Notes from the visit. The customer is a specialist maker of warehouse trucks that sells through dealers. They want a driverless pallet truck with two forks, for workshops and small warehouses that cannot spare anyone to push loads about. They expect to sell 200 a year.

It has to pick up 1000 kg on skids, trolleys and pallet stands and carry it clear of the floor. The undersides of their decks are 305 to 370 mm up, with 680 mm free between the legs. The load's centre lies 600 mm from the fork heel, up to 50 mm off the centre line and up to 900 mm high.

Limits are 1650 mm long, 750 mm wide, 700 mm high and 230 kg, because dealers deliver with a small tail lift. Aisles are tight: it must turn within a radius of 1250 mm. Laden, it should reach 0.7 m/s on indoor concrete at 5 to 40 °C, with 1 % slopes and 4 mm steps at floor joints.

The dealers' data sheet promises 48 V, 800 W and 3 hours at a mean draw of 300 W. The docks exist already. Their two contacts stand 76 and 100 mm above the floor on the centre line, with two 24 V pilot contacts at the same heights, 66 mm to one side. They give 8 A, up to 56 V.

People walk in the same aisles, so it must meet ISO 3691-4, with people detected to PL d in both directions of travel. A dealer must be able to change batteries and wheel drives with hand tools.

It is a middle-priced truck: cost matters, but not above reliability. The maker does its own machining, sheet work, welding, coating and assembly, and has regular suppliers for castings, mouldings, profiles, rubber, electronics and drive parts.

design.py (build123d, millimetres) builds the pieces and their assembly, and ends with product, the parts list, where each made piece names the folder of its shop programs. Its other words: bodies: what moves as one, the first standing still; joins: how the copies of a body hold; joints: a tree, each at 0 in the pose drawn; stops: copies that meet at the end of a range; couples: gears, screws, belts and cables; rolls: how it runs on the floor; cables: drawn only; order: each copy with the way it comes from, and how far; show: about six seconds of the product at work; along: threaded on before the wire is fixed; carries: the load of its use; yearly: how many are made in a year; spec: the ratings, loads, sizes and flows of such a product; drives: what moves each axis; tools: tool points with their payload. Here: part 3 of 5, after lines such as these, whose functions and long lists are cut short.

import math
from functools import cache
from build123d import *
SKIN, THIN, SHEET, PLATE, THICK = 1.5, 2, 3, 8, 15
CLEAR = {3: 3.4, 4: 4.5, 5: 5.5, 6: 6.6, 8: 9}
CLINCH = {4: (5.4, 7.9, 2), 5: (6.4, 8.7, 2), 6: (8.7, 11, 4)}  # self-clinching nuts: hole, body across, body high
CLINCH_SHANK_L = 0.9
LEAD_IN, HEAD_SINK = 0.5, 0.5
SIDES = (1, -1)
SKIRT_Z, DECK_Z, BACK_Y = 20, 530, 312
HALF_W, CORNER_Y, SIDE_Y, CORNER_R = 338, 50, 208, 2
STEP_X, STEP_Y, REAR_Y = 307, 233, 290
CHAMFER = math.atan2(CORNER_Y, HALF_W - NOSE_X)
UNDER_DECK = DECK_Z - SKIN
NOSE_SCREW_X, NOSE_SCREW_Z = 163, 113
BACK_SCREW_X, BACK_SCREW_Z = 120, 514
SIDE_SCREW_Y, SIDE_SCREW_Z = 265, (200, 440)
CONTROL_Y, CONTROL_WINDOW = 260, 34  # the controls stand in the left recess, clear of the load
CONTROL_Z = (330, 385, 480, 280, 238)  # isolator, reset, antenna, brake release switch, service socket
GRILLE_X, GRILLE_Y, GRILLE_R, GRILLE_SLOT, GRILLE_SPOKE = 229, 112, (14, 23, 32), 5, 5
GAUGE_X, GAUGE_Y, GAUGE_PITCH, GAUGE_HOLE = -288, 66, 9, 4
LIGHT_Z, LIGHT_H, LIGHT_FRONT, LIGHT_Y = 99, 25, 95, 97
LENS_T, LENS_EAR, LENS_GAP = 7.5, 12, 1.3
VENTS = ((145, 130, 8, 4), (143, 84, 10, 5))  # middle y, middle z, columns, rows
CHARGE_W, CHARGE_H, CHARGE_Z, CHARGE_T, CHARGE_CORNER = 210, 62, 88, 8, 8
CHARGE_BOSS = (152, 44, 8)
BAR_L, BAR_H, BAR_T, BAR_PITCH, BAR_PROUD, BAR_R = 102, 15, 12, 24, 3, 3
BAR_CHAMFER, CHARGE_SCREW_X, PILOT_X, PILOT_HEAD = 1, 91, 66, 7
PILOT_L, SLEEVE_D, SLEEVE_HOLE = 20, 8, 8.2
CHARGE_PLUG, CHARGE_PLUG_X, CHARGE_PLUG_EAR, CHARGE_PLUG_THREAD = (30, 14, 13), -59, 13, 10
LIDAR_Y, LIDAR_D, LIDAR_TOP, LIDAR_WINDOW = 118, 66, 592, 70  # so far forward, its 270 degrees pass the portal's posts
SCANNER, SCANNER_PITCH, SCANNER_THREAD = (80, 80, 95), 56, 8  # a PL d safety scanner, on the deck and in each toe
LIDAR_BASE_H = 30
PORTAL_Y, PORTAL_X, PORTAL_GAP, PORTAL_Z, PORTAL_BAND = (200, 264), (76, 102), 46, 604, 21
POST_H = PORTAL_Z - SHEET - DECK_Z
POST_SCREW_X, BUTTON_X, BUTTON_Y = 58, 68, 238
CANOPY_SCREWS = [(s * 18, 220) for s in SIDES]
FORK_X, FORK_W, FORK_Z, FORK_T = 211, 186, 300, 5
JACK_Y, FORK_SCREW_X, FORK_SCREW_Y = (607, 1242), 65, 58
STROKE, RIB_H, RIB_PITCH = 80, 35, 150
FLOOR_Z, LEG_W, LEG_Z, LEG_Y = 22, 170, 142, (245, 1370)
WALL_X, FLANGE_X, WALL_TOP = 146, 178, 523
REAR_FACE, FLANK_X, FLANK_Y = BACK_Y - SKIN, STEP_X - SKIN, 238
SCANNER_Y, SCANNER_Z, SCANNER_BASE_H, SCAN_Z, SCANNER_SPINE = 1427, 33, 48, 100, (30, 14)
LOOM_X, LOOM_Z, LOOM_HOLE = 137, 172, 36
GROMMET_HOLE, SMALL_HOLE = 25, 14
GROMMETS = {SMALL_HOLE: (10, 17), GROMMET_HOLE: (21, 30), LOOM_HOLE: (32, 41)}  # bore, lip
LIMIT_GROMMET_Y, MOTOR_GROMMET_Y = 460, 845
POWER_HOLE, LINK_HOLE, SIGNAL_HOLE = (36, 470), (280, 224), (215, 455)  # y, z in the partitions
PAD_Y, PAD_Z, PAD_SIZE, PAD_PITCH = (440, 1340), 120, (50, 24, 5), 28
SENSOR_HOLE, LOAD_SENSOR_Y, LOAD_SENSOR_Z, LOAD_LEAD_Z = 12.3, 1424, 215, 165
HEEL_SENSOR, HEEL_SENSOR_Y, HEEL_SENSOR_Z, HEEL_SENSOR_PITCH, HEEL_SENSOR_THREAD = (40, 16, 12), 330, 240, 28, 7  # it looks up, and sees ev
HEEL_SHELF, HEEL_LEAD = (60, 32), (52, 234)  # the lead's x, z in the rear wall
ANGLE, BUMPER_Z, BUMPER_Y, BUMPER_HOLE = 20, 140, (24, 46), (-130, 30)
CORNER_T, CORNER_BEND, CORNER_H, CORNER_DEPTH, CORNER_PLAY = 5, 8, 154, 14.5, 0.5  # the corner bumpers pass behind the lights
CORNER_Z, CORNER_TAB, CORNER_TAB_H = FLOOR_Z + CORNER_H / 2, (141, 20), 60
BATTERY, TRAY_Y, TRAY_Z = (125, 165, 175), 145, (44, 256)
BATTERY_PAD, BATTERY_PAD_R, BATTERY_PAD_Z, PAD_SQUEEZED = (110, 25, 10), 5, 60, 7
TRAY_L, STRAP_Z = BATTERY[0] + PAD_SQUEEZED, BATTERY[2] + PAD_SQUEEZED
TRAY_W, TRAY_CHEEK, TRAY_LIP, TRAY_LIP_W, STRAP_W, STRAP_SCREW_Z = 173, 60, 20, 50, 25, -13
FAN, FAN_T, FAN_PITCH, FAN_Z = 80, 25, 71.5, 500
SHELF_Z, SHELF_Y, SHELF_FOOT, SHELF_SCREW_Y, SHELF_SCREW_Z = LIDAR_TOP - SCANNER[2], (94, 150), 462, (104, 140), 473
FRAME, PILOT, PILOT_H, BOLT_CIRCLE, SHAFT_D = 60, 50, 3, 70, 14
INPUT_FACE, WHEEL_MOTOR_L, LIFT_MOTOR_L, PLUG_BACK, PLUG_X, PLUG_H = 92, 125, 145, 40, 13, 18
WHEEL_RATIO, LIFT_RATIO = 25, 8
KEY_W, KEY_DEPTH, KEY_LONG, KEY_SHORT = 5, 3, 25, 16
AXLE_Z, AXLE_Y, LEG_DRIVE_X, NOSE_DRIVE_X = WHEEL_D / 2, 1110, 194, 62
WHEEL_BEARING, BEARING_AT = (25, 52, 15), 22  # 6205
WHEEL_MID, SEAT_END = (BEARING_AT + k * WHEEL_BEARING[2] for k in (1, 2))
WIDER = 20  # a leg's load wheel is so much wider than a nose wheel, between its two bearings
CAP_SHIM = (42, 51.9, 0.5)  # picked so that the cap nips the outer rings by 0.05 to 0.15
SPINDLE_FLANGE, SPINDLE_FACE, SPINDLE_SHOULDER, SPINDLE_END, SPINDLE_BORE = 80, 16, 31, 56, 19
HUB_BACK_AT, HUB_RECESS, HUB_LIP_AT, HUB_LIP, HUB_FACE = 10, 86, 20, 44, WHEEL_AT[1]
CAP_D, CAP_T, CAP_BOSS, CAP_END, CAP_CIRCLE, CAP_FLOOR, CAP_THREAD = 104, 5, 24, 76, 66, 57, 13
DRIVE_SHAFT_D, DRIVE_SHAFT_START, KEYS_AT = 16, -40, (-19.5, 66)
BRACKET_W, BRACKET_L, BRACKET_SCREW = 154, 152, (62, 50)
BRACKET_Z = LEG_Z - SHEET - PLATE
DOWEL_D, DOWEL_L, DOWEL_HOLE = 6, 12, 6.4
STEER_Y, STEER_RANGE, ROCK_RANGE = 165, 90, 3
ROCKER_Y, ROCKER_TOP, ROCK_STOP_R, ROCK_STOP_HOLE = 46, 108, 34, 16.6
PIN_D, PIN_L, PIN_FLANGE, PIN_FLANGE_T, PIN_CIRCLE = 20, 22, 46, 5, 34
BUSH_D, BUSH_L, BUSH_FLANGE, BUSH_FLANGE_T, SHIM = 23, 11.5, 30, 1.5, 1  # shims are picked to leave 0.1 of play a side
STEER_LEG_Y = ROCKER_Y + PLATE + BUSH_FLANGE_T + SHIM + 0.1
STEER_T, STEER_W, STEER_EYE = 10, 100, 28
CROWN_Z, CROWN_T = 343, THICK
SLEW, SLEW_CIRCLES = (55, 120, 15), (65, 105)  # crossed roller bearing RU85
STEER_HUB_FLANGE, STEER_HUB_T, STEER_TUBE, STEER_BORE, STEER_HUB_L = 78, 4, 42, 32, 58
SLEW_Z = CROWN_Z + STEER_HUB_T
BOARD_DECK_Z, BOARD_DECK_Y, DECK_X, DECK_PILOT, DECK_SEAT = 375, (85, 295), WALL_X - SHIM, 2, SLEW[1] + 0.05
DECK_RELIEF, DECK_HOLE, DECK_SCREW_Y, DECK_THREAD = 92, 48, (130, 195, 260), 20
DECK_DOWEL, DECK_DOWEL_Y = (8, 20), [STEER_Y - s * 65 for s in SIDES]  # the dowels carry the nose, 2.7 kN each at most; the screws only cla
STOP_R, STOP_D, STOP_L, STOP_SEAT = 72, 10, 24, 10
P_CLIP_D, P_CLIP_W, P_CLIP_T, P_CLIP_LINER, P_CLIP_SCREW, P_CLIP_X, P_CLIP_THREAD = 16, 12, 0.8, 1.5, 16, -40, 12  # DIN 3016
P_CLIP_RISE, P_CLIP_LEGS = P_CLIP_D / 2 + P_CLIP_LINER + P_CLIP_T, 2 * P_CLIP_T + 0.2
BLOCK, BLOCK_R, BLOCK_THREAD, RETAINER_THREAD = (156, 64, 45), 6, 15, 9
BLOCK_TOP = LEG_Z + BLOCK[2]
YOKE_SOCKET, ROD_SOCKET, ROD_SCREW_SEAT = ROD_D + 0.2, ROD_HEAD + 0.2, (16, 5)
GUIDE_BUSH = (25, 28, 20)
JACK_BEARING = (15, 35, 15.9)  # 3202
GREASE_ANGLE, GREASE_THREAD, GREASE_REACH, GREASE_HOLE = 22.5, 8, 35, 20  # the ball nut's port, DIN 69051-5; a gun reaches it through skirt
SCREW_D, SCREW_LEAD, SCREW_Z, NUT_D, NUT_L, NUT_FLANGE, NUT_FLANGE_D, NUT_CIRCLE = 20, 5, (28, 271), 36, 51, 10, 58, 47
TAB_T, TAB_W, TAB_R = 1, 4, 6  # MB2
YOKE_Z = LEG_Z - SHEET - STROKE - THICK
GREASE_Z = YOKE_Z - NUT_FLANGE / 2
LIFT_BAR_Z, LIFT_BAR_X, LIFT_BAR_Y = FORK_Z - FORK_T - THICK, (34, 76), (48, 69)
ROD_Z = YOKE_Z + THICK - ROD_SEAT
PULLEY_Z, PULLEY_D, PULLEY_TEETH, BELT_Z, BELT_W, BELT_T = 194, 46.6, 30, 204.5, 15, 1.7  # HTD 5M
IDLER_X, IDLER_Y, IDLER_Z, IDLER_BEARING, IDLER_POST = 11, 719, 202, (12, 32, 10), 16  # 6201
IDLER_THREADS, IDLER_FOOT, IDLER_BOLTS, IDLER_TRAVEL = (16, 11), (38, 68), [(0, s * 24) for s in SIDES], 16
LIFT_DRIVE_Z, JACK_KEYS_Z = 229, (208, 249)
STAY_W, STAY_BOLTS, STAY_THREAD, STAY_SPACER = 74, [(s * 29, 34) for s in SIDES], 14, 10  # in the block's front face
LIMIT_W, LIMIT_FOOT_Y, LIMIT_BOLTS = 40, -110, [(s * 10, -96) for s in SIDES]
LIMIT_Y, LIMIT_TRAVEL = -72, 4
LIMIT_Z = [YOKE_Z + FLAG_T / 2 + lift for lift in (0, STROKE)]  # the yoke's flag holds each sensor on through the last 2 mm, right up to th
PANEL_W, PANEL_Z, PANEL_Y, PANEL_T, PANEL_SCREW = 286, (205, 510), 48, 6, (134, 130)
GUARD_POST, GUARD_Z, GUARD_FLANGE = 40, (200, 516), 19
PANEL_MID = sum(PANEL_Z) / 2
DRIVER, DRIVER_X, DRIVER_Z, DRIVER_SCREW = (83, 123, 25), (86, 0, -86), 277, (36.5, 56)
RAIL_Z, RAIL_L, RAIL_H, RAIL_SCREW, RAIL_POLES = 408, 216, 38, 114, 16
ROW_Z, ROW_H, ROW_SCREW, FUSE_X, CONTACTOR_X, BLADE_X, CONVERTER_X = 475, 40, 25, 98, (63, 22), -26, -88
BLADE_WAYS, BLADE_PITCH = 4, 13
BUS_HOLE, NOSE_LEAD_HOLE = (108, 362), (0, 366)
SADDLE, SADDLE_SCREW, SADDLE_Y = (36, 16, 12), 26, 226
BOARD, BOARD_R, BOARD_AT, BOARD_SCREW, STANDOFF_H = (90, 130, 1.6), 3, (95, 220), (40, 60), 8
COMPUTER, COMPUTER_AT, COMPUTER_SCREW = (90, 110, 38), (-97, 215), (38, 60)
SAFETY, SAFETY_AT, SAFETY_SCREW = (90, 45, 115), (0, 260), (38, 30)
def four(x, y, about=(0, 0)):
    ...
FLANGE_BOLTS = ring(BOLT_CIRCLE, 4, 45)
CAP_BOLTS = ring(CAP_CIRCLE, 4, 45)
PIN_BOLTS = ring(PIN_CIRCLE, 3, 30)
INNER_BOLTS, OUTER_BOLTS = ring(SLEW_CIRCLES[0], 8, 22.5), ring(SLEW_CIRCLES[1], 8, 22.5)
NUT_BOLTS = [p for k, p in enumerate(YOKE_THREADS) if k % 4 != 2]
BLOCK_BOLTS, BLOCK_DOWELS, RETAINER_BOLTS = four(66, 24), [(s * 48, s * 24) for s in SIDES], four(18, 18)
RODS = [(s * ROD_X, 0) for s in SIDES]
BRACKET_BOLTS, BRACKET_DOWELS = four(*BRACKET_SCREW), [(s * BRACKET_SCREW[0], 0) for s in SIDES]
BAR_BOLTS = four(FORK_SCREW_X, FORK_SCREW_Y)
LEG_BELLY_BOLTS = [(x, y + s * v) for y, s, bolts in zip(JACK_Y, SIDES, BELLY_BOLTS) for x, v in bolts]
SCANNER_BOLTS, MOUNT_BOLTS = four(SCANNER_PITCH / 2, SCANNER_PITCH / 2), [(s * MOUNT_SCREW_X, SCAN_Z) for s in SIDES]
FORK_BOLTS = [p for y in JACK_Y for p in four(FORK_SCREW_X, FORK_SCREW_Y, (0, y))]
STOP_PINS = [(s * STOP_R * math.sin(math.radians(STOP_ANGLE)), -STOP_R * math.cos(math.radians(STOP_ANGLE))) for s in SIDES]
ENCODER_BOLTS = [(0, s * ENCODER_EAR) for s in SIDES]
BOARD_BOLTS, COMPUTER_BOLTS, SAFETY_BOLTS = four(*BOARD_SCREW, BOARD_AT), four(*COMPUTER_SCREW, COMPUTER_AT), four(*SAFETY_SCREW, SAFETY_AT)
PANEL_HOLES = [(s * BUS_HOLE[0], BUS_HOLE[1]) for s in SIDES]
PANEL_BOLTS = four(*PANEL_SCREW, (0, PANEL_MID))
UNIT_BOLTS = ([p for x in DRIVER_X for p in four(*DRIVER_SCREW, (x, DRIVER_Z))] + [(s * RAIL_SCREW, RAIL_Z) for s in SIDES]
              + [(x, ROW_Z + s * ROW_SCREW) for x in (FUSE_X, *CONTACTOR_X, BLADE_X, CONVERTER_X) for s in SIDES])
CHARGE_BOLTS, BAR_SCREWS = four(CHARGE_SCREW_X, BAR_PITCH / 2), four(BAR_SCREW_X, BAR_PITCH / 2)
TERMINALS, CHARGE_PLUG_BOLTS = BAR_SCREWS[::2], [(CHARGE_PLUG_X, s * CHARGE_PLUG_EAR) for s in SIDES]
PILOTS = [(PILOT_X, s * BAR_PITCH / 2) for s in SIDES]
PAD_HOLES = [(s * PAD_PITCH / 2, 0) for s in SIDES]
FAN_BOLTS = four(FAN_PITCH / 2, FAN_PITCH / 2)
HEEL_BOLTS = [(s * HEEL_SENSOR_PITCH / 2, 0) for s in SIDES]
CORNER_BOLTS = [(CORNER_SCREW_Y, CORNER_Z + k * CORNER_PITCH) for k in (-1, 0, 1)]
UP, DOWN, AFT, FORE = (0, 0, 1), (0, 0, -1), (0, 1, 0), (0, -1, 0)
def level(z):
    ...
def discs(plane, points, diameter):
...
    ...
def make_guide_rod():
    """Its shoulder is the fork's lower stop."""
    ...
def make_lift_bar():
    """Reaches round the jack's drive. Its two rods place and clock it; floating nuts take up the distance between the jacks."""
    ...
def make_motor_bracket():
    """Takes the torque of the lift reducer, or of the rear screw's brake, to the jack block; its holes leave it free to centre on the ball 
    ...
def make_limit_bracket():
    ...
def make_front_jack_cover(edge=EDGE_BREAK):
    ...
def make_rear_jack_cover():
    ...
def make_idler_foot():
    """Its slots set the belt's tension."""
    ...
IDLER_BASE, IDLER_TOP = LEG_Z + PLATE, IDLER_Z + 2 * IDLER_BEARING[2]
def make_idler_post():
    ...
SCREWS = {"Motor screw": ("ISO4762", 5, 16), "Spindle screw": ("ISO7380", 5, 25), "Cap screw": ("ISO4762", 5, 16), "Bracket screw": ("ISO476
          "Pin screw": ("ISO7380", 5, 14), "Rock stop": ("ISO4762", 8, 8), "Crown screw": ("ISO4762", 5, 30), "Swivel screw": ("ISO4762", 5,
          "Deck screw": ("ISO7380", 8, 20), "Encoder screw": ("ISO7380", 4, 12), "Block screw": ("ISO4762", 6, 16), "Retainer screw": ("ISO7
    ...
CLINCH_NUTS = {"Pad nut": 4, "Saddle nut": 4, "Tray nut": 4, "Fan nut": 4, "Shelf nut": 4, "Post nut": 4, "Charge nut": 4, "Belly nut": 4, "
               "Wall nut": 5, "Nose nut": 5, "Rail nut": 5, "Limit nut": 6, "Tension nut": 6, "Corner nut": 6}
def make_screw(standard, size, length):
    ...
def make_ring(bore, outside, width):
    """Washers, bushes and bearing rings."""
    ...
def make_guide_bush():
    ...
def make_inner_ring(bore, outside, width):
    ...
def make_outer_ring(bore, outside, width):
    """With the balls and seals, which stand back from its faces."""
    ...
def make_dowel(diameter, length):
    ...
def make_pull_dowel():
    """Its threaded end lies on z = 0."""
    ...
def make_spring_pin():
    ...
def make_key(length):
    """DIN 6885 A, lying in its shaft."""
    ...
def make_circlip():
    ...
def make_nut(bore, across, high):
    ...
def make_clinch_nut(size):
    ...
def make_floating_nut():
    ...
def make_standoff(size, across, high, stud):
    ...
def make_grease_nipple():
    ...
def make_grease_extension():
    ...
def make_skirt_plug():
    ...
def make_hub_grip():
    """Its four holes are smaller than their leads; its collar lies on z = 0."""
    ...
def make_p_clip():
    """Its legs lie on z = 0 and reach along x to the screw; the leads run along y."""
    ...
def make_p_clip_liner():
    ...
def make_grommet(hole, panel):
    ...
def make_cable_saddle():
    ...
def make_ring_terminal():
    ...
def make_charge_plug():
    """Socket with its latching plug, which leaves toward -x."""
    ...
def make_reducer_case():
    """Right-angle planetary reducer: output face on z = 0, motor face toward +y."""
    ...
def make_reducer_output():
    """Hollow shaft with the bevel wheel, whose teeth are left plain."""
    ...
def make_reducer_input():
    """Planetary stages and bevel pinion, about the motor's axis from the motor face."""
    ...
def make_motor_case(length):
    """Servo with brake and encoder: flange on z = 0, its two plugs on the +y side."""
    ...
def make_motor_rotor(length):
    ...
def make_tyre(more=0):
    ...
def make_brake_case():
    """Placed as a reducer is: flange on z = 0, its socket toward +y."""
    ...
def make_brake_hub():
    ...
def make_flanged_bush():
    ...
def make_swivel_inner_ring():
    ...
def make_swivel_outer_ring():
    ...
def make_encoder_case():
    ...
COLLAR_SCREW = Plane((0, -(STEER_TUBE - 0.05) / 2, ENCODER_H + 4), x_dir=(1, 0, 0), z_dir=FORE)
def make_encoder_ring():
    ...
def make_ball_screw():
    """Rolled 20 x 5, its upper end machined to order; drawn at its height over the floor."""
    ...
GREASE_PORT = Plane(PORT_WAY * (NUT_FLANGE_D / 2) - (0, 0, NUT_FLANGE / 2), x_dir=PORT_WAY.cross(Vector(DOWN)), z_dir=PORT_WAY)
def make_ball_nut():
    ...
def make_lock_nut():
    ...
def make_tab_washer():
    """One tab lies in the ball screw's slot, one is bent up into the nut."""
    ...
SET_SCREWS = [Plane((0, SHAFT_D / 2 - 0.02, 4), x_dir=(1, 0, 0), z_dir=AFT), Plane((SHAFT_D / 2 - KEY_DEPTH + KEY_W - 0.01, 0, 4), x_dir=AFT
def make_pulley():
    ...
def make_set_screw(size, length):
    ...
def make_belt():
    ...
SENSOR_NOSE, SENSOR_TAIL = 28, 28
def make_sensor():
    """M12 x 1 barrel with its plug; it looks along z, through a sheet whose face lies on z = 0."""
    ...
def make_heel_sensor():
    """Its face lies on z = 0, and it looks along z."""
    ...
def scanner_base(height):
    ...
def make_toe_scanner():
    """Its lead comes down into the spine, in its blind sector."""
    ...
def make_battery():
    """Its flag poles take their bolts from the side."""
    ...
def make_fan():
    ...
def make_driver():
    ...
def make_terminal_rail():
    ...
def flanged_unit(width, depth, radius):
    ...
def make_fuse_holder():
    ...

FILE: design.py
def make_blade_fuses():
    with BuildPart() as holder:
        add(flanged_unit(BLADE_WAYS * BLADE_PITCH, 19, 3))
        extrude(panes(level(19), [((k - (BLADE_WAYS - 1) / 2) * BLADE_PITCH, 0) for k in range(BLADE_WAYS)], 5, 19, 1), amount=5)
    return holder.part


def make_contactor():
    with BuildPart() as contactor:
        add(flanged_unit(38, 20, 3))
        extrude(discs(level(20), [(0, 0)], 34), amount=12)  # coil
    return contactor.part


def make_converter():
    with BuildPart() as converter:
        add(flanged_unit(66, 30, 2))
        cut(panes(level(30), [(x, 0) for x in range(-24, 25, 8)], 4, ROW_H), 6)
    return converter.part


def make_computer():
    with BuildPart() as computer:
        extrude(panes(level(0), [(0, 0)], COMPUTER[0], 2 * COMPUTER_SCREW[1] + 10, 3), amount=SHEET)
        extrude(panes(level(0), [(0, 0)], *COMPUTER[:2], 3), amount=COMPUTER[2])
        cut(panes(level(COMPUTER[2]), [(x, 0) for x in range(-36, 37, 9)], 5, COMPUTER[1]), 8)
        holes(level(SHEET), four(*COMPUTER_SCREW), CLEAR[4], SHEET)
    return computer.part


def make_safety_controller():
    with BuildPart() as controller:
        extrude(panes(level(0), [(0, 0)], SAFETY[0], 2 * SAFETY_SCREW[1] + 10, 3), amount=SHEET)
        extrude(panes(level(0), [(0, 0)], *SAFETY[:2], 2), amount=SAFETY[2])
        holes(level(SHEET), four(*SAFETY_SCREW), CLEAR[4], SHEET)
    return controller.part


def make_lidar_base():
    return scanner_base(LIDAR_BASE_H)


def make_lidar_hood():
    high = SCANNER[2] - LIDAR_BASE_H
    with BuildPart() as hood:
        turned([(0, 0), (LIDAR_D, 0), (LIDAR_D, high - 8), (LIDAR_D - 4, high, 2), (0, high)])
    return hood.part


STOP_TRAVEL = 4


def make_stop_body():
    with BuildPart() as body:
        turned([(0, -14), (22, -14), (22, 0), (28, 0), (28, 2), (22, 2), (22, 10), (12.1, 10), (12.1, -10), (0, -10)])
    return body.part


def make_stop_head():
    with BuildPart() as head:
        turned([(0, -6), (12, -6), (12, 14), (22.2, 14), (22.2, 6), (26, 6), (26, 18), (40, 20), (40, 25), (32, 28), (16, 29), (0, 29)])
    return head.part


def make_stop_contacts():
    with BuildPart() as block:
        extrude(panes(level(-14), [(0, 0)], 20, 38, 1), amount=-33)
    return block.part


def make_beacon():
    with BuildPart() as lamp:
        turned([(0, -28), (22, -28), (22, 0), (30, 0), (30, 18), (0, 18)])
        fillet(lamp.edges().group_by(Axis.Z)[-1], 10)
    return lamp.part


def make_isolator():
    """Goes in from inside; its key stands out of the panel at z = 0."""
    with BuildPart() as switch:
        turned([(0, -42), (44, -42, 2), (44, -SHEET), (22, -SHEET), (22, 12), (0, 12)])
        extrude(panes(level(12), [(0, 0)], 6, 20, 2), amount=18)
    return switch.part


def make_reset_button():
    with BuildPart() as button:
        turned([(0, -35), (22, -35), (22, 0), (28, 0), (28, 6, 1), (20, 6), (20, 4), (0, 4)])
    return button.part


def make_release_switch():
    with BuildPart() as switch:
        turned([(0, -45), (22, -45), (22, 0), (28, 0), (28, 8, 1), (16, 8), (16, 11), (0, 11)])
        cut(panes(level(11), [(0, 0)], 2, 8), 8)
    return switch.part


def make_service_socket():
    with BuildPart() as socket:
        turned([(0, -25), (22, -25), (22, 0), (28, 0), (28, 12, 2), (0, 12)])
    return socket.part


def make_antenna():
    with BuildPart() as puck:
        turned([(0, -18), (12, -18), (12, 0), (30, 0), (30, 10, 3), (0, 10)])
    return puck.part


def make_pilot_pin():
    with BuildPart() as pin:
        turned([(0, -PILOT_L), (4, -PILOT_L, LEAD_IN), (4, 0), (PILOT_HEAD, 0), (PILOT_HEAD, 2, 1), (0, 2)])
    return pin.part


def make_light_module():
    with BuildPart() as module:
        extrude(panes(level(0), [(0, 0)], 76, 18, 2), amount=5)
    return module.part


def make_gauge():
    with BuildPart() as gauge:
        extrude(panes(level(0), [(0, 0)], 34, 12, 1), amount=-8)
        extrude(discs(level(0), [((k - 1.5) * GAUGE_PITCH, 0) for k in range(4)], GAUGE_HOLE - 1), amount=1)
    return gauge.part


def make_sounder():
    with BuildPart() as sounder:
        turned([(36, 0), (40, 0), (40, 3), (22, 5), (22, 9), (0, 9), (0, 3)])
    return sounder.part


# ---------------------------------------------------------------- Places
def facing(origin, z, y=None):
    """Turns a piece's z and y to these directions."""
    y = y or (AFT if z[2] else UP)
    return Location(Plane(origin, x_dir=Vector(y).cross(Vector(z)), z_dir=z))


def spread(frames, points, z=0, flip=False):
    """The points in each of the frames, at height z; flipped, a screw goes in from below."""
    return [frame * Location((*p, z), (180 * flip, 0, 0)) for frame in frames for p in points]


MIDDLE = [(0, 0)]
HOME = Location()
OUT = {s: (s, 0, 0) for s in SIDES}
HALF_TURN = {1: Rot(0, 0, 0), -1: Rot(0, 0, 180)}
SWIVEL = Pos(0, STEER_Y, 0)
LEGS = [Pos(s * FORK_X, 0, 0) for s in SIDES]
JACKS = [leg * Pos(0, y, 0) for leg in LEGS for y in JACK_Y]
BLOCKS = [jack * HALF_TURN[SIDES[k % 2]] for k, jack in enumerate(JACKS)]  # a leg's two jacks stand back to back
AXLES = [leg * Pos(0, AXLE_Y, 0) for leg in LEGS]
WHEELS = [facing((s * NOSE_DRIVE_X, STEER_Y, AXLE_Z), OUT[s]) for s in SIDES] + [facing((s * LEG_DRIVE_X, AXLE_Y, AXLE_Z), OUT[s], FORE) for s in SIDES]
WHEEL_ENDS = WHEELS[:2] + spread(WHEELS[2:], MIDDLE, WIDER)
WHEEL_BEARINGS = [place for wheel, end in zip(WHEELS, WHEEL_ENDS) for place in (wheel * Pos(0, 0, BEARING_AT), end * Pos(0, 0, WHEEL_MID))]
LIFTS = [facing((s * FORK_X, JACK_Y[0], LIFT_DRIVE_Z), DOWN, FORE) for s in SIDES]
BRAKES = [facing((s * FORK_X, JACK_Y[1], LIFT_DRIVE_Z), DOWN, AFT) for s in SIDES]
MOTORS = [reducer * facing((0, INPUT_FACE, -FRAME / 2), FORE) for reducer in WHEELS + LIFTS]
ROCKER_ENDS = [facing((0, STEER_Y + s * ROCKER_Y, AXLE_Z), (0, s, 0)) for s in SIDES]
STEER_LEGS = [facing((0, STEER_Y + s * STEER_LEG_Y, AXLE_Z), (0, s, 0)) for s in SIDES]
LIFT_BARS = spread(BLOCKS, MIDDLE, LIFT_BAR_Z)
IDLERS = [leg * Pos(IDLER_X, IDLER_Y, 0) for leg in LEGS]
TRAYS = [Pos(s * (WALL_X + SHEET), TRAY_Y, z) * HALF_TURN[s] for s in SIDES for z in TRAY_Z]
BATTERY_X = PAD_SQUEEZED + BATTERY[0] / 2
BATTERY_PADS = [tray * place for tray in TRAYS for place in (facing((0, 0, BATTERY_PAD_Z), OUT[1]), facing((BATTERY_X, 0, STRAP_Z), DOWN))]
STAYS = [block * facing((0, -BLOCK[1] / 2, LEG_Z), FORE) for block in BLOCKS]
PADS = [leg * facing((s * LEG_W / 2, y, PAD_Z), OUT[s]) for leg in LEGS for s in SIDES for y in PAD_Y]
LIMITS = [jack * facing((0, LIMIT_Y, z), AFT) for jack in JACKS[::2] for z in LIMIT_Z]
EYES = spread(LEGS, [(0, LOAD_SENSOR_Y)], LOAD_SENSOR_Z)
HEEL_EYE = facing((0, HEEL_SENSOR_Y, HEEL_SENSOR_Z), UP)
BALL_NUTS = [jack * Pos(0, 0, YOKE_Z) * Rot(0, 0, turn) for jack, turn in zip(JACKS, (180, 180 - 2 * GREASE_ANGLE, -2 * GREASE_ANGLE, 0))]  # each port faces the inner skirt
GREASE_PORTS = [nut * Location(GREASE_PORT) for nut in BALL_NUTS]
SKIRT_PLUGS = [facing((s * (FORK_X - FORK_W / 2), y, GREASE_Z), OUT[-s]) for s in SIDES for y in PLUG_Y]
CORNER_SEATS = [facing((s * (FORK_X + LEG_W / 2), *p), OUT[s]) for s in SIDES for p in CORNER_BOLTS]
P_CLIP = facing((P_CLIP_X, BOARD_DECK_Y[0], DECK_SCREW_Z + P_CLIP_SCREW), FORE, OUT[1])
SCANNERS = spread(LEGS, [(0, SCANNER_Y)], SCANNER_Z)
MOUNTS = [leg * facing((0, LEG_Y[1] + SHEET, 0), AFT) for leg in LEGS]
FANS = [Pos(s * GRILLE_X, GRILLE_Y, FAN_Z) * HALF_TURN[s] for s in SIDES]
SADDLES = [facing((s * WALL_X, SADDLE_Y, LOOM_Z), OUT[-s], AFT) for s in SIDES]
PANEL = facing((0, PANEL_Y, 0), FORE)
CHARGE = facing((0, 0, CHARGE_Z), FORE)
LUGS = [CHARGE * Pos(*p, -CHARGE_BOSS[2]) * Rot(0, 0, 90) * Rot(0, 180, 0) for p in TERMINALS]
ISOLATOR, RESET, ANTENNA, RELEASE, SERVICE = (facing((-FLANK_X, CONTROL_Y, z), OUT[-1]) for z in CONTROL_Z)
FLIP_OVER = {1: Rot(0, 0, 0), -1: Rot(0, 180, 0)}
POSTS = [Pos(0, 0, DECK_Z + POST_H / 2) * FLIP_OVER[s] for s in SIDES]
LENSES = [Pos(0, 0, LIGHT_Z) * FLIP_OVER[s] for s in SIDES]
LIGHT_AT = on_chamfer(56, LENS_T + 0.1)
INWARD = {s: (-s * math.sin(CHAMFER), math.cos(CHAMFER), 0) for s in SIDES}
STOP_BUTTON, BEACON = (Pos(s * BUTTON_X, BUTTON_Y, PORTAL_Z) for s in SIDES)
BOARD_Z = BOARD_DECK_Z + STANDOFF_H
LIDAR = Pos(0, LIDAR_Y, SHELF_Z)
SADDLE_BOLTS = [(s * SADDLE_SCREW, 0) for s in SIDES]
STRAP_SEATS = [tray * facing((TRAY_L + THIN, 0, STRAP_SCREW_Z), OUT[1]) for tray in TRAYS]
SHELF_SEATS = [facing((s * (WALL_X + SHEET + THIN), y, SHELF_SCREW_Z), OUT[s]) for s in SIDES for y in SHELF_SCREW_Y]
POST_SEATS = [post * facing((POST_SCREW_X, PORTAL_Y[0], 0), FORE) for post in POSTS]
NOSE_SEATS = [facing((s * NOSE_SCREW_X, 0, NOSE_SCREW_Z), FORE) for s in SIDES]
WALL_SEATS = [facing((s * BACK_SCREW_X, BACK_Y, BACK_SCREW_Z), AFT) for s in SIDES] + [facing((s * STEP_X, SIDE_SCREW_Y, z), OUT[s]) for s in SIDES for z in SIDE_SCREW_Z]

if __name__ == "__main__":
    fastener = {name: make_screw(*size) for name, size in SCREWS.items()}

    def each(piece, places):
        return [place * piece for place in places]

    def screws(name, frames, points, z=0, flip=False):
        return each(fastener[name], spread(frames, points, z, flip))

    def nuts(name, frames, points, z, flip=True):
        return each(make_clinch_nut(CLINCH_NUTS[name]), spread(frames, points, z, flip))

    assembly = Compound(children=[
        *each(make_leg(), LEGS),  # Leg
        *each(make_heel_plate(), spread(LEGS, [(0, LEG_Y[0])])),  # Heel plate
        *each(make_end_plate(), spread(LEGS, [(0, LEG_Y[1])])),  # End plate
        *each(make_leg_toe(), LEGS),  # Leg toe
        HOME * make_rear_wall(),  # Rear wall-1
        HOME * make_right_partition(),  # Right partition-1
        HOME * make_left_partition(),  # Left partition-1
        *each(make_leg_box(), LEGS),  # Leg box
        HOME * make_cross_beam(),  # Cross beam-1
        HOME * make_tow_eye(),  # Tow eye-1
        HEEL_EYE * make_heel_shelf(),  # Heel shelf-1
        HOME * make_bumper(),  # Bumper-1
        *nuts("Charge nut", [CHARGE], CHARGE_BOLTS, -SKIN - SHEET),  # Charge nut
        Pos(*BUMPER_HOLE, BUMPER_Z) * make_grommet(GROMMET_HOLE, SHEET),  # Bumper grommet-1
        facing((HEEL_LEAD[0], REAR_FACE, HEEL_LEAD[1]), AFT) * make_grommet(GROMMET_HOLE, SHEET),  # Heel grommet-1
        *each(make_plate_rail(), [Pos(s * WALL_X, PANEL_Y + PANEL_T, PANEL_MID) * FLIP_OVER[-s] for s in SIDES]),  # Plate rail
        *each(make_battery_tray(), TRAYS),  # Battery tray
        *nuts("Pad nut", PADS, PAD_HOLES, -SHEET),  # Pad nut
        *nuts("Limit nut", JACKS[::2], LIMIT_BOLTS, LEG_Z, flip=False),  # Limit nut
        *nuts("Tension nut", IDLERS, IDLER_BOLTS, LEG_Z - SHEET),  # Tension nut
        *nuts("Belly nut", LEGS, LEG_BELLY_BOLTS, LEG_Z, flip=False),  # Belly nut
        *nuts("Mount nut", MOUNTS, MOUNT_BOLTS, -SHEET),  # Mount nut
        *nuts("Wall nut", WALL_SEATS, MIDDLE, -SKIN - SHEET),  # Wall nut
        *nuts("Nose nut", NOSE_SEATS, MIDDLE, -2 * SKIN - SHEET),  # Nose nut
        *nuts("Saddle nut", SADDLES, SADDLE_BOLTS, -SHEET),  # Saddle nut
        *nuts("Corner nut", CORNER_SEATS, MIDDLE, -SHEET),  # Corner nut
        *nuts("Rail nut", [PANEL], PANEL_BOLTS, -PANEL_T - SHEET),  # Rail nut
        *nuts("Tray nut", STRAP_SEATS, MIDDLE, -2 * THIN),  # Tray nut
        *each(make_corner_bumper(), [Pos(0, 0, CORNER_Z) * FLIP_OVER[s] for s in SIDES]),  # Corner bumper
        *screws("Corner screw", CORNER_SEATS, MIDDLE, CORNER_T),  # Corner screw
        *each(make_guide_pad(), PADS),  # Guide pad
        *screws("Pad screw", PADS, PAD_HOLES, PAD_SIZE[2] - HEAD_SINK),  # Pad screw
        *each(make_grommet(GROMMET_HOLE, SHEET), spread(LEGS, [(0, LIMIT_GROMMET_Y)], LEG_Z)),  # Leg grommet
        *each(make_grommet(LOOM_HOLE, SHEET), spread(LEGS, [(0, MOTOR_GROMMET_Y)], LEG_Z)),  # Motor grommet
        *each(make_grommet(GROMMET_HOLE, SHEET), [facing((s * WALL_X, *p), OUT[-s]) for s in SIDES for p in (POWER_HOLE, LINK_HOLE, SIGNAL_HOLE)]),  # Wall grommet
        *each(make_grommet(LOOM_HOLE, SHEET), [facing((s * LOOM_X, REAR_FACE, LOOM_Z), AFT) for s in SIDES]),  # Loom grommet
        *each(make_grommet(GROMMET_HOLE, SHEET), [leg * facing((0, LEG_Y[1], LOAD_LEAD_Z), FORE) for leg in LEGS]),  # End grommet
        *each(make_cable_saddle(), SADDLES),  # Cable saddle
        *screws("Saddle screw", SADDLES, SADDLE_BOLTS, 2),  # Saddle screw

        # Gear motors: nose right, nose left, right leg, left leg; right lift, left lift
        *each(make_reducer_case(), WHEELS),  # Wheel reducer
        *each(make_reducer_output(), WHEELS),  # Wheel reducer output
        *each(make_reducer_input(), MOTORS[:4]),  # Wheel reducer input
        *each(make_motor_case(WHEEL_MOTOR_L), MOTORS[:4]),  # Wheel motor
        *each(make_motor_rotor(WHEEL_MOTOR_L), MOTORS[:4]),  # Wheel motor rotor
        *each(make_reducer_case(), LIFTS),  # Lift reducer
        *each(make_reducer_output(), LIFTS),  # Lift reducer output
        *each(make_reducer_input(), MOTORS[4:]),  # Lift reducer input
        *each(make_motor_case(LIFT_MOTOR_L), MOTORS[4:]),  # Lift motor
        *each(make_motor_rotor(LIFT_MOTOR_L), MOTORS[4:]),  # Lift motor rotor
        *screws("Motor screw", MOTORS, FLANGE_BOLTS, -8, flip=True),  # Motor screw

        # Wheels
        *each(make_spindle(), WHEELS[:2]),  # Spindle
        *each(make_load_spindle(), WHEELS[2:]),  # Load spindle
        *screws("Spindle screw", WHEELS, FLANGE_BOLTS, SPINDLE_FACE),  # Spindle screw
        *each(make_inner_ring(*WHEEL_BEARING), WHEEL_BEARINGS),  # Wheel bearing inner ring
        *each(make_outer_ring(*WHEEL_BEARING), WHEEL_BEARINGS),  # Wheel bearing outer ring
        *each(make_bearing_spacer(), spread(WHEELS[2:], MIDDLE, WHEEL_MID)),  # Bearing spacer
        *each(make_circlip(), spread(WHEEL_ENDS, MIDDLE, SEAT_END + 0.05)),  # Circlip
        *each(make_wheel_hub(), WHEELS[:2]),  # Wheel hub
        *each(make_load_hub(), WHEELS[2:]),  # Load hub
        *each(make_tyre(), WHEELS[:2]),  # Tyre
        *each(make_tyre(WIDER), WHEELS[2:]),  # Load tyre
        *each(make_drive_shaft(), WHEELS[:2]),  # Drive shaft
        *each(make_load_shaft(), WHEELS[2:]),  # Load shaft
        *each(make_key(KEY_LONG), spread(WHEELS, MIDDLE, KEYS_AT[0])),  # Shaft key
        *each(make_key(KEY_SHORT), spread(WHEEL_ENDS, MIDDLE, KEYS_AT[1])),  # Cap key
        *each(make_ring(*CAP_SHIM), spread(WHEEL_ENDS, MIDDLE, SEAT_END)),  # Cap shim
        *each(make_drive_cap(), WHEEL_ENDS),  # Drive cap
        *screws("Cap screw", WHEEL_ENDS, CAP_BOLTS, HUB_FACE + CAP_T),  # Cap screw
        *each(make_wheel_plate(), [facing((s * LEG_DRIVE_X, AXLE_Y, AXLE_Z), OUT[s]) for s in SIDES]),  # Wheel plate
        *each(make_wheel_top(), spread(AXLES, MIDDLE, BRACKET_Z)),  # Wheel top
        *each(make_wheel_gusset(), [Pos(s * (LEG_DRIVE_X + PLATE), AXLE_Y + k * (BRACKET_L - PLATE) / 2, BRACKET_Z) * HALF_TURN[s] for s in SIDES for k in SIDES]),  # Wheel gusset
        *each(make_dowel(DOWEL_D, DOWEL_L), spread(AXLES, BRACKET_DOWELS, BRACKET_Z)),  # Bracket dowel
        *screws("Bracket screw", AXLES, BRACKET_BOLTS, LEG_Z),  # Bracket screw

        # Steering
        *each(make_rocker_side(), WHEELS[:2]),  # Rocker side
        *each(make_rocker_end(), ROCKER_ENDS),  # Rocker end
        *each(make_flanged_bush(), spread(ROCKER_ENDS, MIDDLE, PLATE)),  # Rocker bush
        *each(make_ring(PIN_D, 28, SHIM), spread(ROCKER_ENDS, MIDDLE, PLATE + BUSH_FLANGE_T + 0.05)),  # Rocker shim
        *screws("Rock stop", ROCKER_ENDS, [(0, ROCK_STOP_R)], PLATE),  # Rock stop
        *each(make_steering_leg(), STEER_LEGS),  # Steering leg
        *each(make_steering_rib(), STEER_LEGS),  # Steering rib
        *each(make_rocker_pin(), spread(STEER_LEGS, MIDDLE, STEER_T)),  # Rocker pin
        *screws("Pin screw", STEER_LEGS, PIN_BOLTS, STEER_T + PIN_FLANGE_T),  # Pin screw
        SWIVEL * Pos(0, 0, CROWN_Z) * make_crown(),  # Crown-1
        SWIVEL * Pos(0, 0, CROWN_Z) * make_steering_hub(),  # Steering hub-1
        *screws("Crown screw", [SWIVEL], INNER_BOLTS, CROWN_Z - CROWN_T, flip=True),  # Crown screw
        *each(make_spring_pin(), spread([SWIVEL], [(0, -STOP_R)], CROWN_Z - STOP_SEAT) + spread([SWIVEL], STOP_PINS, SLEW_Z)),  # Steering stop
        SWIVEL * Pos(0, 0, SLEW_Z) * make_swivel_inner_ring(),  # Swivel inner ring-1
        SWIVEL * Pos(0, 0, SLEW_Z) * make_swivel_outer_ring(),  # Swivel outer ring-1
        *screws("Swivel screw", [SWIVEL], OUTER_BOLTS, SLEW_Z + 5.4, flip=True),  # Swivel screw
        SWIVEL * Pos(0, 0, BOARD_DECK_Z - THICK) * make_steering_deck(),  # Steering deck-1
        *each(make_deck_shim(), [Pos(s * (DECK_X + SHIM / 2), 0, DECK_SCREW_Z) for s in SIDES]),  # Deck shim
        *each(fastener["Deck screw"], [facing((s * (WALL_X + SHEET), y, DECK_SCREW_Z), OUT[s]) for s in SIDES for y in DECK_SCREW_Y]),  # Deck screw
        *each(make_pull_dowel(), [facing((s * (WALL_X + SHEET), y, DECK_SCREW_Z), OUT[s]) for s in SIDES for y in DECK_DOWEL_Y]),  # Deck dowel
        SWIVEL * Pos(0, 0, CROWN_Z + STEER_HUB_L) * make_hub_grip(),  # Hub grip-1
        P_CLIP * make_p_clip(),  # Lead clip-1
        P_CLIP * make_p_clip_liner(),  # Lead clip liner-1
        P_CLIP * Pos(P_CLIP_SCREW, 0, P_CLIP_LEGS) * make_ring(5.3, 10, 1),  # Clip washer-1
        *screws("Clip screw", [P_CLIP], [(P_CLIP_SCREW, 0)], P_CLIP_LEGS + 1),  # Clip screw
        SWIVEL * Pos(0, 0, BOARD_DECK_Z) * make_encoder_case(),  # Steering encoder-1
        SWIVEL * Pos(0, 0, BOARD_DECK_Z) * make_encoder_ring(),  # Steering encoder ring-1
        SWIVEL * Pos(0, 0, BOARD_DECK_Z) * Location(COLLAR_SCREW.offset(5)) * make_set_screw(4, 5),  # Collar screw-1
        *screws("Encoder screw", [SWIVEL], ENCODER_BOLTS, BOARD_DECK_Z + SHEET),  # Encoder screw

        # Jacks: right front, right rear, left front, left rear
        *each(make_jack_block(), spread(BLOCKS, MIDDLE, LEG_Z)),  # Jack block
        *each(make_dowel(DOWEL_D, DOWEL_L), spread(JACKS, BLOCK_DOWELS, LEG_Z - SHEET)),  # Block dowel
        *screws("Block screw", JACKS, BLOCK_BOLTS, LEG_Z - SHEET, flip=True),  # Block screw
        *each(make_guide_bush(), spread(JACKS, RODS, BLOCK_TOP - GUIDE_BUSH[2] - LEAD_IN)),  # Upper bush
        *each(make_guide_bush(), spread(JACKS, RODS, LEG_Z)),  # Lower bush
        *each(make_inner_ring(*JACK_BEARING), spread(JACKS, MIDDLE, BLOCK_TOP - JACK_BEARING[2])),  # Jack bearing inner ring
        *each(make_outer_ring(*JACK_BEARING), spread(JACKS, MIDDLE, BLOCK_TOP - JACK_BEARING[2])),  # Jack bearing outer ring
        *each(make_bearing_cap(), spread(JACKS, MIDDLE, BLOCK_TOP)),  # Bearing cap
        *screws("Retainer screw", JACKS, RETAINER_BOLTS, BLOCK_TOP + SHEET),  # Retainer screw
        *each(make_ball_screw(), JACKS),  # Ball screw
        *each(make_ball_nut(), BALL_NUTS),  # Ball nut
        *each(make_grease_extension(), GREASE_PORTS),  # Grease extension
        *each(make_grease_nipple(), spread(GREASE_PORTS, MIDDLE, GREASE_REACH)),  # Grease nipple

        *each(make_tab_washer(), spread(JACKS, MIDDLE, BLOCK_TOP)),  # Tab washer
        *each(make_lock_nut(), spread(JACKS, MIDDLE, BLOCK_TOP + TAB_T)),  # Lock nut
        *each(make_key(KEY_LONG), spread(JACKS, MIDDLE, JACK_KEYS_Z[0])),  # Pulley key
        *each(make_key(KEY_LONG), spread(JACKS[::2], MIDDLE, JACK_KEYS_Z[1])),  # Reducer key
        *each(make_pulley(), spread(JACKS, MIDDLE, PULLEY_Z)),  # Pulley
        *each(make_set_screw(5, 6), [jack * Pos(0, 0, PULLEY_Z) * Location(tip.offset(6)) for jack in JACKS for tip in SET_SCREWS]),  # Pulley screw
        *each(make_nut_yoke(), spread(BLOCKS, MIDDLE, YOKE_Z)),  # Nut yoke
        *screws("Nut screw", BALL_NUTS, NUT_BOLTS, -NUT_FLANGE, flip=True),  # Nut screw
        *each(make_guide_rod(), spread(JACKS, RODS, ROD_Z)),  # Guide rod
        *screws("Yoke screw", JACKS, RODS, YOKE_Z, flip=True),  # Yoke screw
        *each(make_lift_bar(), LIFT_BARS),  # Lift bar
        *each(make_floating_nut(), spread(LIFT_BARS, BAR_BOLTS, flip=True)),  # Fork nut
        *screws("Rod screw", JACKS, RODS, FORK_Z - FORK_T - ROD_SCREW_SEAT[1]),  # Rod screw
        *each(make_belt(), spread(JACKS[::2], MIDDLE, BELT_Z)),  # Belt
        *each(make_idler_foot(), spread(IDLERS, MIDDLE, LEG_Z)),  # Idler foot
        *each(make_idler_post(), spread(IDLERS, MIDDLE, IDLER_BASE)),  # Idler post
        *each(make_inner_ring(*IDLER_BEARING), [p * Pos(0, 0, IDLER_Z + k * IDLER_BEARING[2]) for p in IDLERS for k in range(2)]),  # Idler inner ring
        *each(make_outer_ring(*IDLER_BEARING), [p * Pos(0, 0, IDLER_Z + k * IDLER_BEARING[2]) for p in IDLERS for k in range(2)]),  # Idler outer ring
        *each(make_ring(5.3, 15, 1.2), spread(IDLERS, MIDDLE, IDLER_TOP)),  # Idler washer
        *screws("Idler screw", IDLERS, MIDDLE, IDLER_TOP + 1.2),  # Idler screw
        *screws("Idler bolt", IDLERS, MIDDLE, LEG_Z + HEAD_SINK, flip=True),  # Idler bolt
        *each(make_ring(6.4, 12, 1.6), spread(IDLERS, IDLER_BOLTS, IDLER_BASE)),  # Tension washer
        *screws("Tension screw", IDLERS, IDLER_BOLTS, IDLER_BASE + 1.6),  # Tension screw
        *each(make_motor_bracket(), spread(BLOCKS, MIDDLE, LEG_Z)),  # Motor bracket
        *each(make_ring(6.4, 12, STAY_SPACER), spread(STAYS, STAY_BOLTS)),  # Stay spacer
        *screws("Stay screw", STAYS, STAY_BOLTS, STAY_SPACER + SHEET),  # Stay screw
        *screws("Reducer screw", LIFTS, FLANGE_BOLTS, SHEET),  # Reducer screw
        *each(make_brake_case(), BRAKES),  # Jack brake
        *each(make_brake_hub(), [brake * HALF_TURN[-1] for brake in BRAKES]),  # Jack brake hub
        *each(make_key(KEY_LONG), spread(JACKS[1::2], MIDDLE, JACK_KEYS_Z[1])),  # Brake key
        *screws("Brake screw", BRAKES, FLANGE_BOLTS, SHEET),  # Brake screw
        *each(make_limit_bracket(), JACKS[::2]),  # Limit bracket
        *screws("Limit screw", JACKS[::2], LIMIT_BOLTS, LEG_Z - SHEET - THIN, flip=True),  # Limit screw
        *each(make_sensor(), LIMITS),  # Limit sensor
        *each(make_nut(12, 17, 4), [limit * Pos(0, 0, z) for limit in LIMITS for z in (0, -THIN - 4)]),  # Limit sensor nut
        *each(make_sensor(), EYES),  # Photo sensor
        *each(make_nut(12, 17, 4), [eye * Pos(0, 0, z) for eye in EYES for z in (0, -SHEET - 4)]),  # Photo sensor nut
        HEEL_EYE * make_heel_sensor(),  # Heel sensor-1
        *screws("Heel screw", [HEEL_EYE], HEEL_BOLTS, SHEET),  # Heel screw
        *each(make_scanner_mount(), LEGS),  # Scanner mount
        *each(make_toe_scanner(), SCANNERS),  # Toe scanner
        *screws("Scanner screw", SCANNERS, SCANNER_BOLTS, -SHEET, flip=True),  # Scanner screw
        *screws("Mount screw", MOUNTS, MOUNT_BOLTS, SHEET),  # Mount screw
        *each(make_front_jack_cover(), BLOCKS[::2]),  # Front jack cover
        *each(make_rear_jack_cover(), BLOCKS[1::2]),  # Rear jack cover
        *screws("Belly screw", LEGS, LEG_BELLY_BOLTS, LEG_Z - SHEET - SKIN, flip=True),  # Belly screw

        # Fork shells
        LEGS[0] * Pos(0, 0, FORK_Z) * make_right_fork_plate(),  # Right fork plate-1
        LEGS[1] * Pos(0, 0, FORK_Z) * make_left_fork_plate(),  # Left fork plate-1
        *each(make_inner_skirt(), [Pos(s * (FORK_X - (FORK_W - THIN) / 2), 0, SKIRT_Z) for s in SIDES]),  # Inner skirt
        *each(make_outer_skirt(), [Pos(s * (FORK_X + (FORK_W - THIN) / 2), 0, SKIRT_Z) for s in SIDES]),  # Outer skirt
        *each(make_fork_nose(), spread(LEGS, MIDDLE, SKIRT_Z)),  # Fork nose
        *each(make_fork_rib(), spread(LEGS, [(0, sum(JACK_Y) / 2 + k * RIB_PITCH) for k in (-1, 0, 1)], FORK_Z - FORK_T)),  # Fork rib
        *screws("Fork screw", LEGS, FORK_BOLTS, FORK_Z),  # Fork screw
        *each(make_skirt_plug(), SKIRT_PLUGS),  # Skirt plug

        # Electrics
        *each(make_battery_pad(), BATTERY_PADS),  # Battery pad
        *each(make_battery(), spread(TRAYS, [(BATTERY_X, 0)])),  # Battery
        *each(make_battery_strap(), TRAYS),  # Battery strap
        *each(fastener["Strap screw"], STRAP_SEATS),  # Strap screw
        Pos(0, PANEL_Y, 0) * make_electronics_plate(),  # Electronics plate-1
        *each(make_standoff(5, 8, GUARD_POST, 12), spread([PANEL], PANEL_BOLTS)),  # Guard post
        HOME * make_nose_guard(),  # Nose guard-1
        *screws("Plate screw", [PANEL], PANEL_BOLTS, GUARD_POST + SHEET),  # Plate screw
        *each(make_grommet(GROMMET_HOLE, PANEL_T), spread([PANEL], PANEL_HOLES)),  # Plate grommet
        PANEL * Pos(*NOSE_LEAD_HOLE) * make_grommet(LOOM_HOLE, PANEL_T),  # Nose lead grommet-1
        *each(make_driver(), spread([PANEL], [(x, DRIVER_Z) for x in DRIVER_X])),  # Servo driver
        PANEL * Pos(0, RAIL_Z) * make_terminal_rail(),  # Terminal rail-1
        PANEL * Pos(FUSE_X, ROW_Z) * make_fuse_holder(),  # Main fuse-1
        PANEL * Pos(BLADE_X, ROW_Z) * make_blade_fuses(),  # Blade fuses-1
        *each(make_contactor(), spread([PANEL], [(x, ROW_Z) for x in CONTACTOR_X])),  # Contactor
        PANEL * Pos(CONVERTER_X, ROW_Z) * make_converter(),  # Converter-1
        *screws("Unit screw", [PANEL], UNIT_BOLTS, SHEET),  # Unit screw
        *each(make_standoff(3, 5.5, STANDOFF_H, 6), spread([HOME], BOARD_BOLTS, BOARD_DECK_Z)),  # Standoff
        Pos(*BOARD_AT, BOARD_Z) * make_control_board(),  # Control board-1
        *screws("Board screw", [HOME], BOARD_BOLTS, BOARD_Z + BOARD[2]),  # Board screw
        Pos(*COMPUTER_AT, BOARD_DECK_Z) * make_computer(),  # Computer-1
        *screws("Computer screw", [HOME], COMPUTER_BOLTS, BOARD_DECK_Z + SHEET),  # Computer screw
        Pos(*SAFETY_AT, BOARD_DECK_Z) * make_safety_controller(),  # Safety controller-1
        *screws("Controller screw", [HOME], SAFETY_BOLTS, BOARD_DECK_Z + SHEET),  # Controller screw
        HOME * make_lidar_shelf(),  # Lidar shelf-1
        *nuts("Shelf nut", SHELF_SEATS, MIDDLE, -THIN - 2 * SHEET),  # Shelf nut
        LIDAR * make_lidar_base(),  # Lidar base-1
        LIDAR * Pos(0, 0, LIDAR_BASE_H) * make_lidar_hood(),  # Lidar hood-1
        *screws("Lidar screw", [LIDAR], SCANNER_BOLTS, -SHEET, flip=True),  # Lidar screw
        *each(make_fan_bracket(), FANS),  # Fan bracket
        *nuts("Fan nut", FANS, FAN_BOLTS, -THIN),  # Fan nut
        *each(fastener["Shelf screw"], SHELF_SEATS),  # Shelf screw
        *each(make_fan(), FANS),  # Fan
        *screws("Fan screw", FANS, FAN_BOLTS, FAN_T),  # Fan screw
        ISOLATOR * make_isolator(),  # Isolator-1
        RESET * make_reset_button(),  # Reset button-1
        RELEASE * make_release_switch(),  # Release switch-1
        SERVICE * make_service_socket(),  # Service socket-1
        ANTENNA * make_antenna(),  # Antenna-1
        ANTENNA * Pos(0, 0, -SHEET - 4) * make_nut(12, 17, 4),  # Antenna nut-1
        *each(make_ring(22, 29, 6), [ISOLATOR, *spread([RESET, STOP_BUTTON, BEACON, RELEASE, SERVICE], MIDDLE, -SHEET - 6)]),  # Panel nut

        # Covers
        HOME * make_right_side_wall(),  # Right side wall-1
        HOME * make_left_side_wall(),  # Left side wall-1
        HOME * make_right_side_top(),  # Right side top-1
        HOME * make_left_side_top(),  # Left side top-1
        *each(make_seam_strip(), [Pos(0, 0, STRIP_Z) * FLIP_OVER[s] for s in SIDES]),  # Seam strip
        *each(make_light_lens(), LENSES),  # Light lens
        *each(make_light_module(), [facing((s * LIGHT_AT[0], LIGHT_AT[1], LIGHT_Z), INWARD[s]) for s in SIDES]),  # Light module
        Pos(GAUGE_X, GAUGE_Y, UNDER_DECK - 0.1) * make_gauge(),  # Battery gauge-1
        facing((HALF_W - SKIN - 0.1, *VENTS[0][:2]), OUT[-1]) * make_sounder(),  # Sounder-1
        HOME * make_nose_cover(),  # Nose cover-1
        CHARGE * make_charge_plate(),  # Charge plate-1
        *screws("Charge screw", [CHARGE], CHARGE_BOLTS, CHARGE_T),  # Charge screw
        *each(make_contact_bar(), spread([CHARGE], [(0, s * BAR_PITCH / 2) for s in SIDES], CHARGE_T + BAR_PROUD - BAR_T)),  # Contact bar
        *each(make_ring(5.3, SLEEVE_D, CHARGE_BOSS[2] + CHARGE_T + BAR_PROUD - BAR_T), spread([CHARGE], TERMINALS, -CHARGE_BOSS[2])),  # Terminal sleeve
        *each(make_ring_terminal(), LUGS),  # Ring terminal
        *each(fastener["Bar screw"], [CHARGE * Location((*p, -CHARGE_BOSS[2] - (p in TERMINALS)), (180, 0, 0)) for p in BAR_SCREWS]),  # Bar screw
        *each(make_pilot_pin(), spread([CHARGE], PILOTS, CHARGE_T)),  # Pilot pin
        *each(make_nut(4, 7, 3.2), spread([CHARGE], PILOTS, -CHARGE_BOSS[2], flip=True)),  # Pilot nut
        CHARGE * Location((CHARGE_PLUG_X, 0, -CHARGE_BOSS[2]), (180, 0, 0)) * make_charge_plug(),  # Charge plug-1
        *screws("Plug screw", [CHARGE], CHARGE_PLUG_BOLTS, -CHARGE_BOSS[2] - 2, flip=True),  # Plug screw
        *each(make_portal_post(), POSTS),  # Portal post
        *each(make_post_cover(), POSTS),  # Post cover
        *nuts("Post nut", POST_SEATS, MIDDLE, -2 * THIN),  # Post nut
        *each(fastener["Portal screw"], POST_SEATS),  # Portal screw
        HOME * make_portal_top(),  # Portal top-1
        Pos(0, 0, PORTAL_Z - SHEET) * make_canopy(),  # Canopy-1
        *screws("Canopy screw", [HOME], CANOPY_SCREWS, PORTAL_Z),  # Canopy screw
        *each(make_grommet(SMALL_HOLE, SKIN), spread([HOME], [(s * BUTTON_X, BUTTON_Y) for s in SIDES], DECK_Z)),  # Deck grommet
        STOP_BUTTON * make_stop_body(),  # Stop button-1
        STOP_BUTTON * make_stop_head(),  # Stop button head-1
        STOP_BUTTON * make_stop_contacts(),  # Stop button contacts-1
        BEACON * make_beacon(),  # Beacon-1
        *each(fastener["Cover screw"], NOSE_SEATS + WALL_SEATS),  # Cover screw
    ])


# ---------------------------------------------------------------- The product
def made(name, material, finish):
    return {name: {"folder": name.lower().replace(" ", "_"), "material": material, "finish": finish}}


def bought(name, material, finish, grams, **more):
    return {"bought": name, "material": material, "finish": finish, "grams": grams, **more}


def thread(male, d, pitch, start, end):
    return {"male": male, "d": d, "pitch": pitch, "from": list(start), "to": list(end)}


def axial(male, d, pitch, z0, z1, points=MIDDLE):
    return [thread(male, d, pitch, (*p, z0), (*p, z1)) for p in points]


def grommet(hole, panel):
    return bought(f"rubber grommet for a {hole} mm hole, {hole} x {GROMMETS[hole][0]}, {panel} mm panel", "rubber", "black rubber", round(hole / 7), flexible=True)


def gear_motor(job, watts, torque, ratio, grams, encoder):
    reducer = f"right-angle planetary reducer, 60 frame, {ratio}:1, sealed hollow output 14"
    motor = f"brushless servo motor, 60 frame, 48 V {watts} W, {torque} N m at 3000 rpm, with 24 V 1.3 N m brake and {encoder} encoder"
    threads = axial(False, 5, 0.8, 0, -12, FLANGE_BOLTS) + [thread(False, 5, 0.8, (x, INPUT_FACE, z - FRAME / 2), (x, INPUT_FACE - 12, z - FRAME / 2)) for x, z in FLANGE_BOLTS]
    return {f"{job} reducer": bought(reducer, "aluminium", "aluminium", 1300, threads=threads),
            f"{job} reducer output": bought(reducer, "steel", "bright steel", 180), f"{job} reducer input": bought(reducer, "steel", "bright steel", 140),
            f"{job} motor": bought(motor, "aluminium", "black paint", grams), f"{job} motor rotor": bought(motor, "steel", "bright steel", 350)}


STAINLESS, STEEL, ALUMINIUM = "stainless steel 304", "structural steel S355", "aluminium 6061-T6"
BRUSHED, GREY, ZINC = "stainless steel", "grey paint", "zinc steel"
MADE = [
    (STAINLESS, BRUSHED, ["Nose cover", "Right side wall", "Left side wall", "Right side top", "Left side top", "Seam strip", "Portal post", "Post cover", "Portal top",
                          "Canopy", "Right fork plate", "Left fork plate", "Inner skirt", "Outer skirt", "Fork nose", "Fork rib", "Deck shim"]),
    (STEEL, GREY, ["Leg", "Heel plate", "End plate", "Leg toe", "Rear wall", "Right partition", "Left partition", "Bumper", "Plate rail", "Battery tray", "Wheel plate",
                   "Wheel top", "Wheel gusset", "Rocker side", "Rocker end", "Steering leg", "Steering rib", "Crown", "Leg box", "Cross beam", "Tow eye", "Heel shelf"]),
    (STEEL, ZINC, ["Battery strap", "Fan bracket", "Lidar shelf", "Bearing cap", "Nut yoke", "Lift bar", "Motor bracket", "Limit bracket", "Idler foot",
                   "Front jack cover", "Rear jack cover", "Scanner mount", "Nose guard", "Corner bumper"]),
    ("steel C45", "blackened steel", ["Rocker pin", "Idler post"]),
    ("alloy steel 42CrMo4", "blackened steel", ["Spindle", "Load spindle", "Drive shaft", "Load shaft", "Drive cap"]),
    ("alloy steel 42CrMo4", "chrome", ["Guide rod"]),
    (ALUMINIUM, "aluminium", ["Wheel hub", "Load hub", "Bearing spacer", "Steering hub", "Steering deck", "Jack block", "Electronics plate"]),
    ("acetal (POM)", "black plastic", ["Charge plate", "Guide pad"]),
    ("acrylic", "#2db52d plastic", ["Light lens"]),
    ("brass C360", "brass", ["Contact bar"]),
    ("foam", "black rubber", ["Battery pad"]),
    ("FR4", "green plastic", ["Control board"]),
]
BALL_SCREW = "ball screw and nut with wipers 20 x 5, thread 143 long, 15.2 kN"
SWIVEL_BEARING = "sealed crossed roller bearing RU85, 55 x 120 x 15, with bolt holes, static 29.5 kN"
JACK_BEARING_NAME = "double-row angular contact ball bearing 3202-2RS, 15 x 35 x 15.9"
ENCODER = "hollow-shaft absolute encoder, bore 42, CANopen, 24 V 1 W"
STOP_NAME = "low-profile emergency stop button, 22 mm hole, 40 mm head, 29 high, twist release, 2 NC"
LIDAR_NAME = "safety lidar 80 x 80 x 95, PL d, 270 degrees, protective and warning fields to 5 m, two OSSD outputs, 20 m scan data on Ethernet, 24 V 6 W"
P_CLIP_NAME = f"rubber-lined P-clip DIN 3016, {P_CLIP_D} x {P_CLIP_W}"
BRAKE_NAME = "slim spring-applied brake 3.2 N m, 24 V 12 W, with encoder, pilot 50, bore 14"
BUSH = bought("wrapped composite bush 25 x 28 x 20", "mild steel strip with sintered bronze and PTFE lining", "tin-plated steel", 19)
LONG_KEY = bought("parallel key DIN 6885 A 5 x 5 x 25", "steel", "bright steel", 5)
SENSOR_THREAD = axial(True, 12, 1, -20, SENSOR_NOSE)
SCANNER_THREADS = axial(False, 4, 0.7, 0, SCANNER_THREAD, SCANNER_BOLTS)
PIECES = {
    **{k: v for material, finish, names in MADE for name in names for k, v in made(name, material, finish).items()},
    **{name: {"bought": f"{standard} M{size}x{length}", "finish": BRUSHED} for name, (standard, size, length) in SCREWS.items()},
    **{name: {"bought": f"CLINCH M{size}"} for name, size in CLINCH_NUTS.items()},
    "Post nut": bought("hardened self-clinching nut M4 for stainless sheet to 90 HRB, type SP", "precipitation-hardened stainless steel", BRUSHED, 0.7,
                       threads=axial(False, 4, 0.7, CLINCH[4][2], -CLINCH_SHANK_L)),
    **gear_motor("Wheel", 200, 0.64, WHEEL_RATIO, 1100, "incremental"), **gear_motor("Lift", 400, 1.27, LIFT_RATIO, 1500, "multi-turn absolute"),
    "Leg grommet": grommet(GROMMET_HOLE, SHEET), "Wall grommet": grommet(GROMMET_HOLE, SHEET), "Loom grommet": grommet(LOOM_HOLE, SHEET),
    "End grommet": grommet(GROMMET_HOLE, SHEET), "Plate grommet": grommet(GROMMET_HOLE, PANEL_T), "Deck grommet": grommet(SMALL_HOLE, SKIN),
    "Motor grommet": grommet(LOOM_HOLE, SHEET), "Bumper grommet": grommet(GROMMET_HOLE, SHEET), "Nose lead grommet": grommet(LOOM_HOLE, PANEL_T),
    "Heel grommet": grommet(GROMMET_HOLE, SHEET),
    "Skirt plug": bought(f"blind rubber grommet for a {GREASE_HOLE} mm hole, {THIN} mm panel", "rubber", "black rubber", 2, flexible=True),
    "Hub grip": bought("slit strain-relief insert for an M40 gland, two holes for 7 mm and two for 6 mm cable", "rubber", "black rubber", 19, flexible=True),
    "Lead clip": bought(P_CLIP_NAME, "steel", ZINC, 7), "Lead clip liner": bought(P_CLIP_NAME, "EPDM rubber", "black rubber", 1.7, flexible=True),
    "Clip washer": {"bought": "ISO7089 M5"},
    "Cable saddle": bought("nylon cable clamp, saddle 36 x 16, two M4 holes", "pa6", "black plastic", 3),
    # Both bearings are bought sealed, the 6205 with C4 play; they are named by size alone
    "Wheel bearing inner ring": {"bought": "BEARING 6205"}, "Wheel bearing outer ring": {"bought": "BEARING 6205"},
    "Idler inner ring": {"bought": "BEARING 6201"}, "Idler outer ring": {"bought": "BEARING 6201"},
    "Jack bearing inner ring": bought(JACK_BEARING_NAME, "bearing steel", "ground steel", 20),
    "Jack bearing outer ring": bought(JACK_BEARING_NAME, "bearing steel", "ground steel", 46),
    "Swivel inner ring": bought(SWIVEL_BEARING, "bearing steel", "ground steel", 369, threads=axial(False, 5, 0.8, 0, SLEW[2], INNER_BOLTS)),
    "Swivel outer ring": bought(SWIVEL_BEARING, "bearing steel", "ground steel", 631),
    "Circlip": bought("shaft circlip DIN 471 25 x 1.2, groove 23.9 x 1.3", "spring steel", "black steel", 2, flexible=True),
    "Tyre": bought("press-on antistatic polyurethane tyre 125 x 50 on a steel band, bore 100, 92 Shore A, 550 kg", "polyurethane on steel", "#8a2a22 plastic", 560),
    "Load tyre": bought("press-on antistatic polyurethane tyre 125 x 70 on a steel band, bore 100, 92 Shore A, 770 kg", "polyurethane on steel", "#8a2a22 plastic", 780),
    "Cap shim": bought("shim ring 42 x 52 x 0.5, steel, DIN 988", "steel strip, cold rolled", "steel", 2.9),
    "Jack brake": bought(BRAKE_NAME, "steel", "black paint", 620, threads=axial(False, 5, 0.8, 0, -12, FLANGE_BOLTS)),
    "Jack brake hub": bought(BRAKE_NAME, "steel", "bright steel", 130),
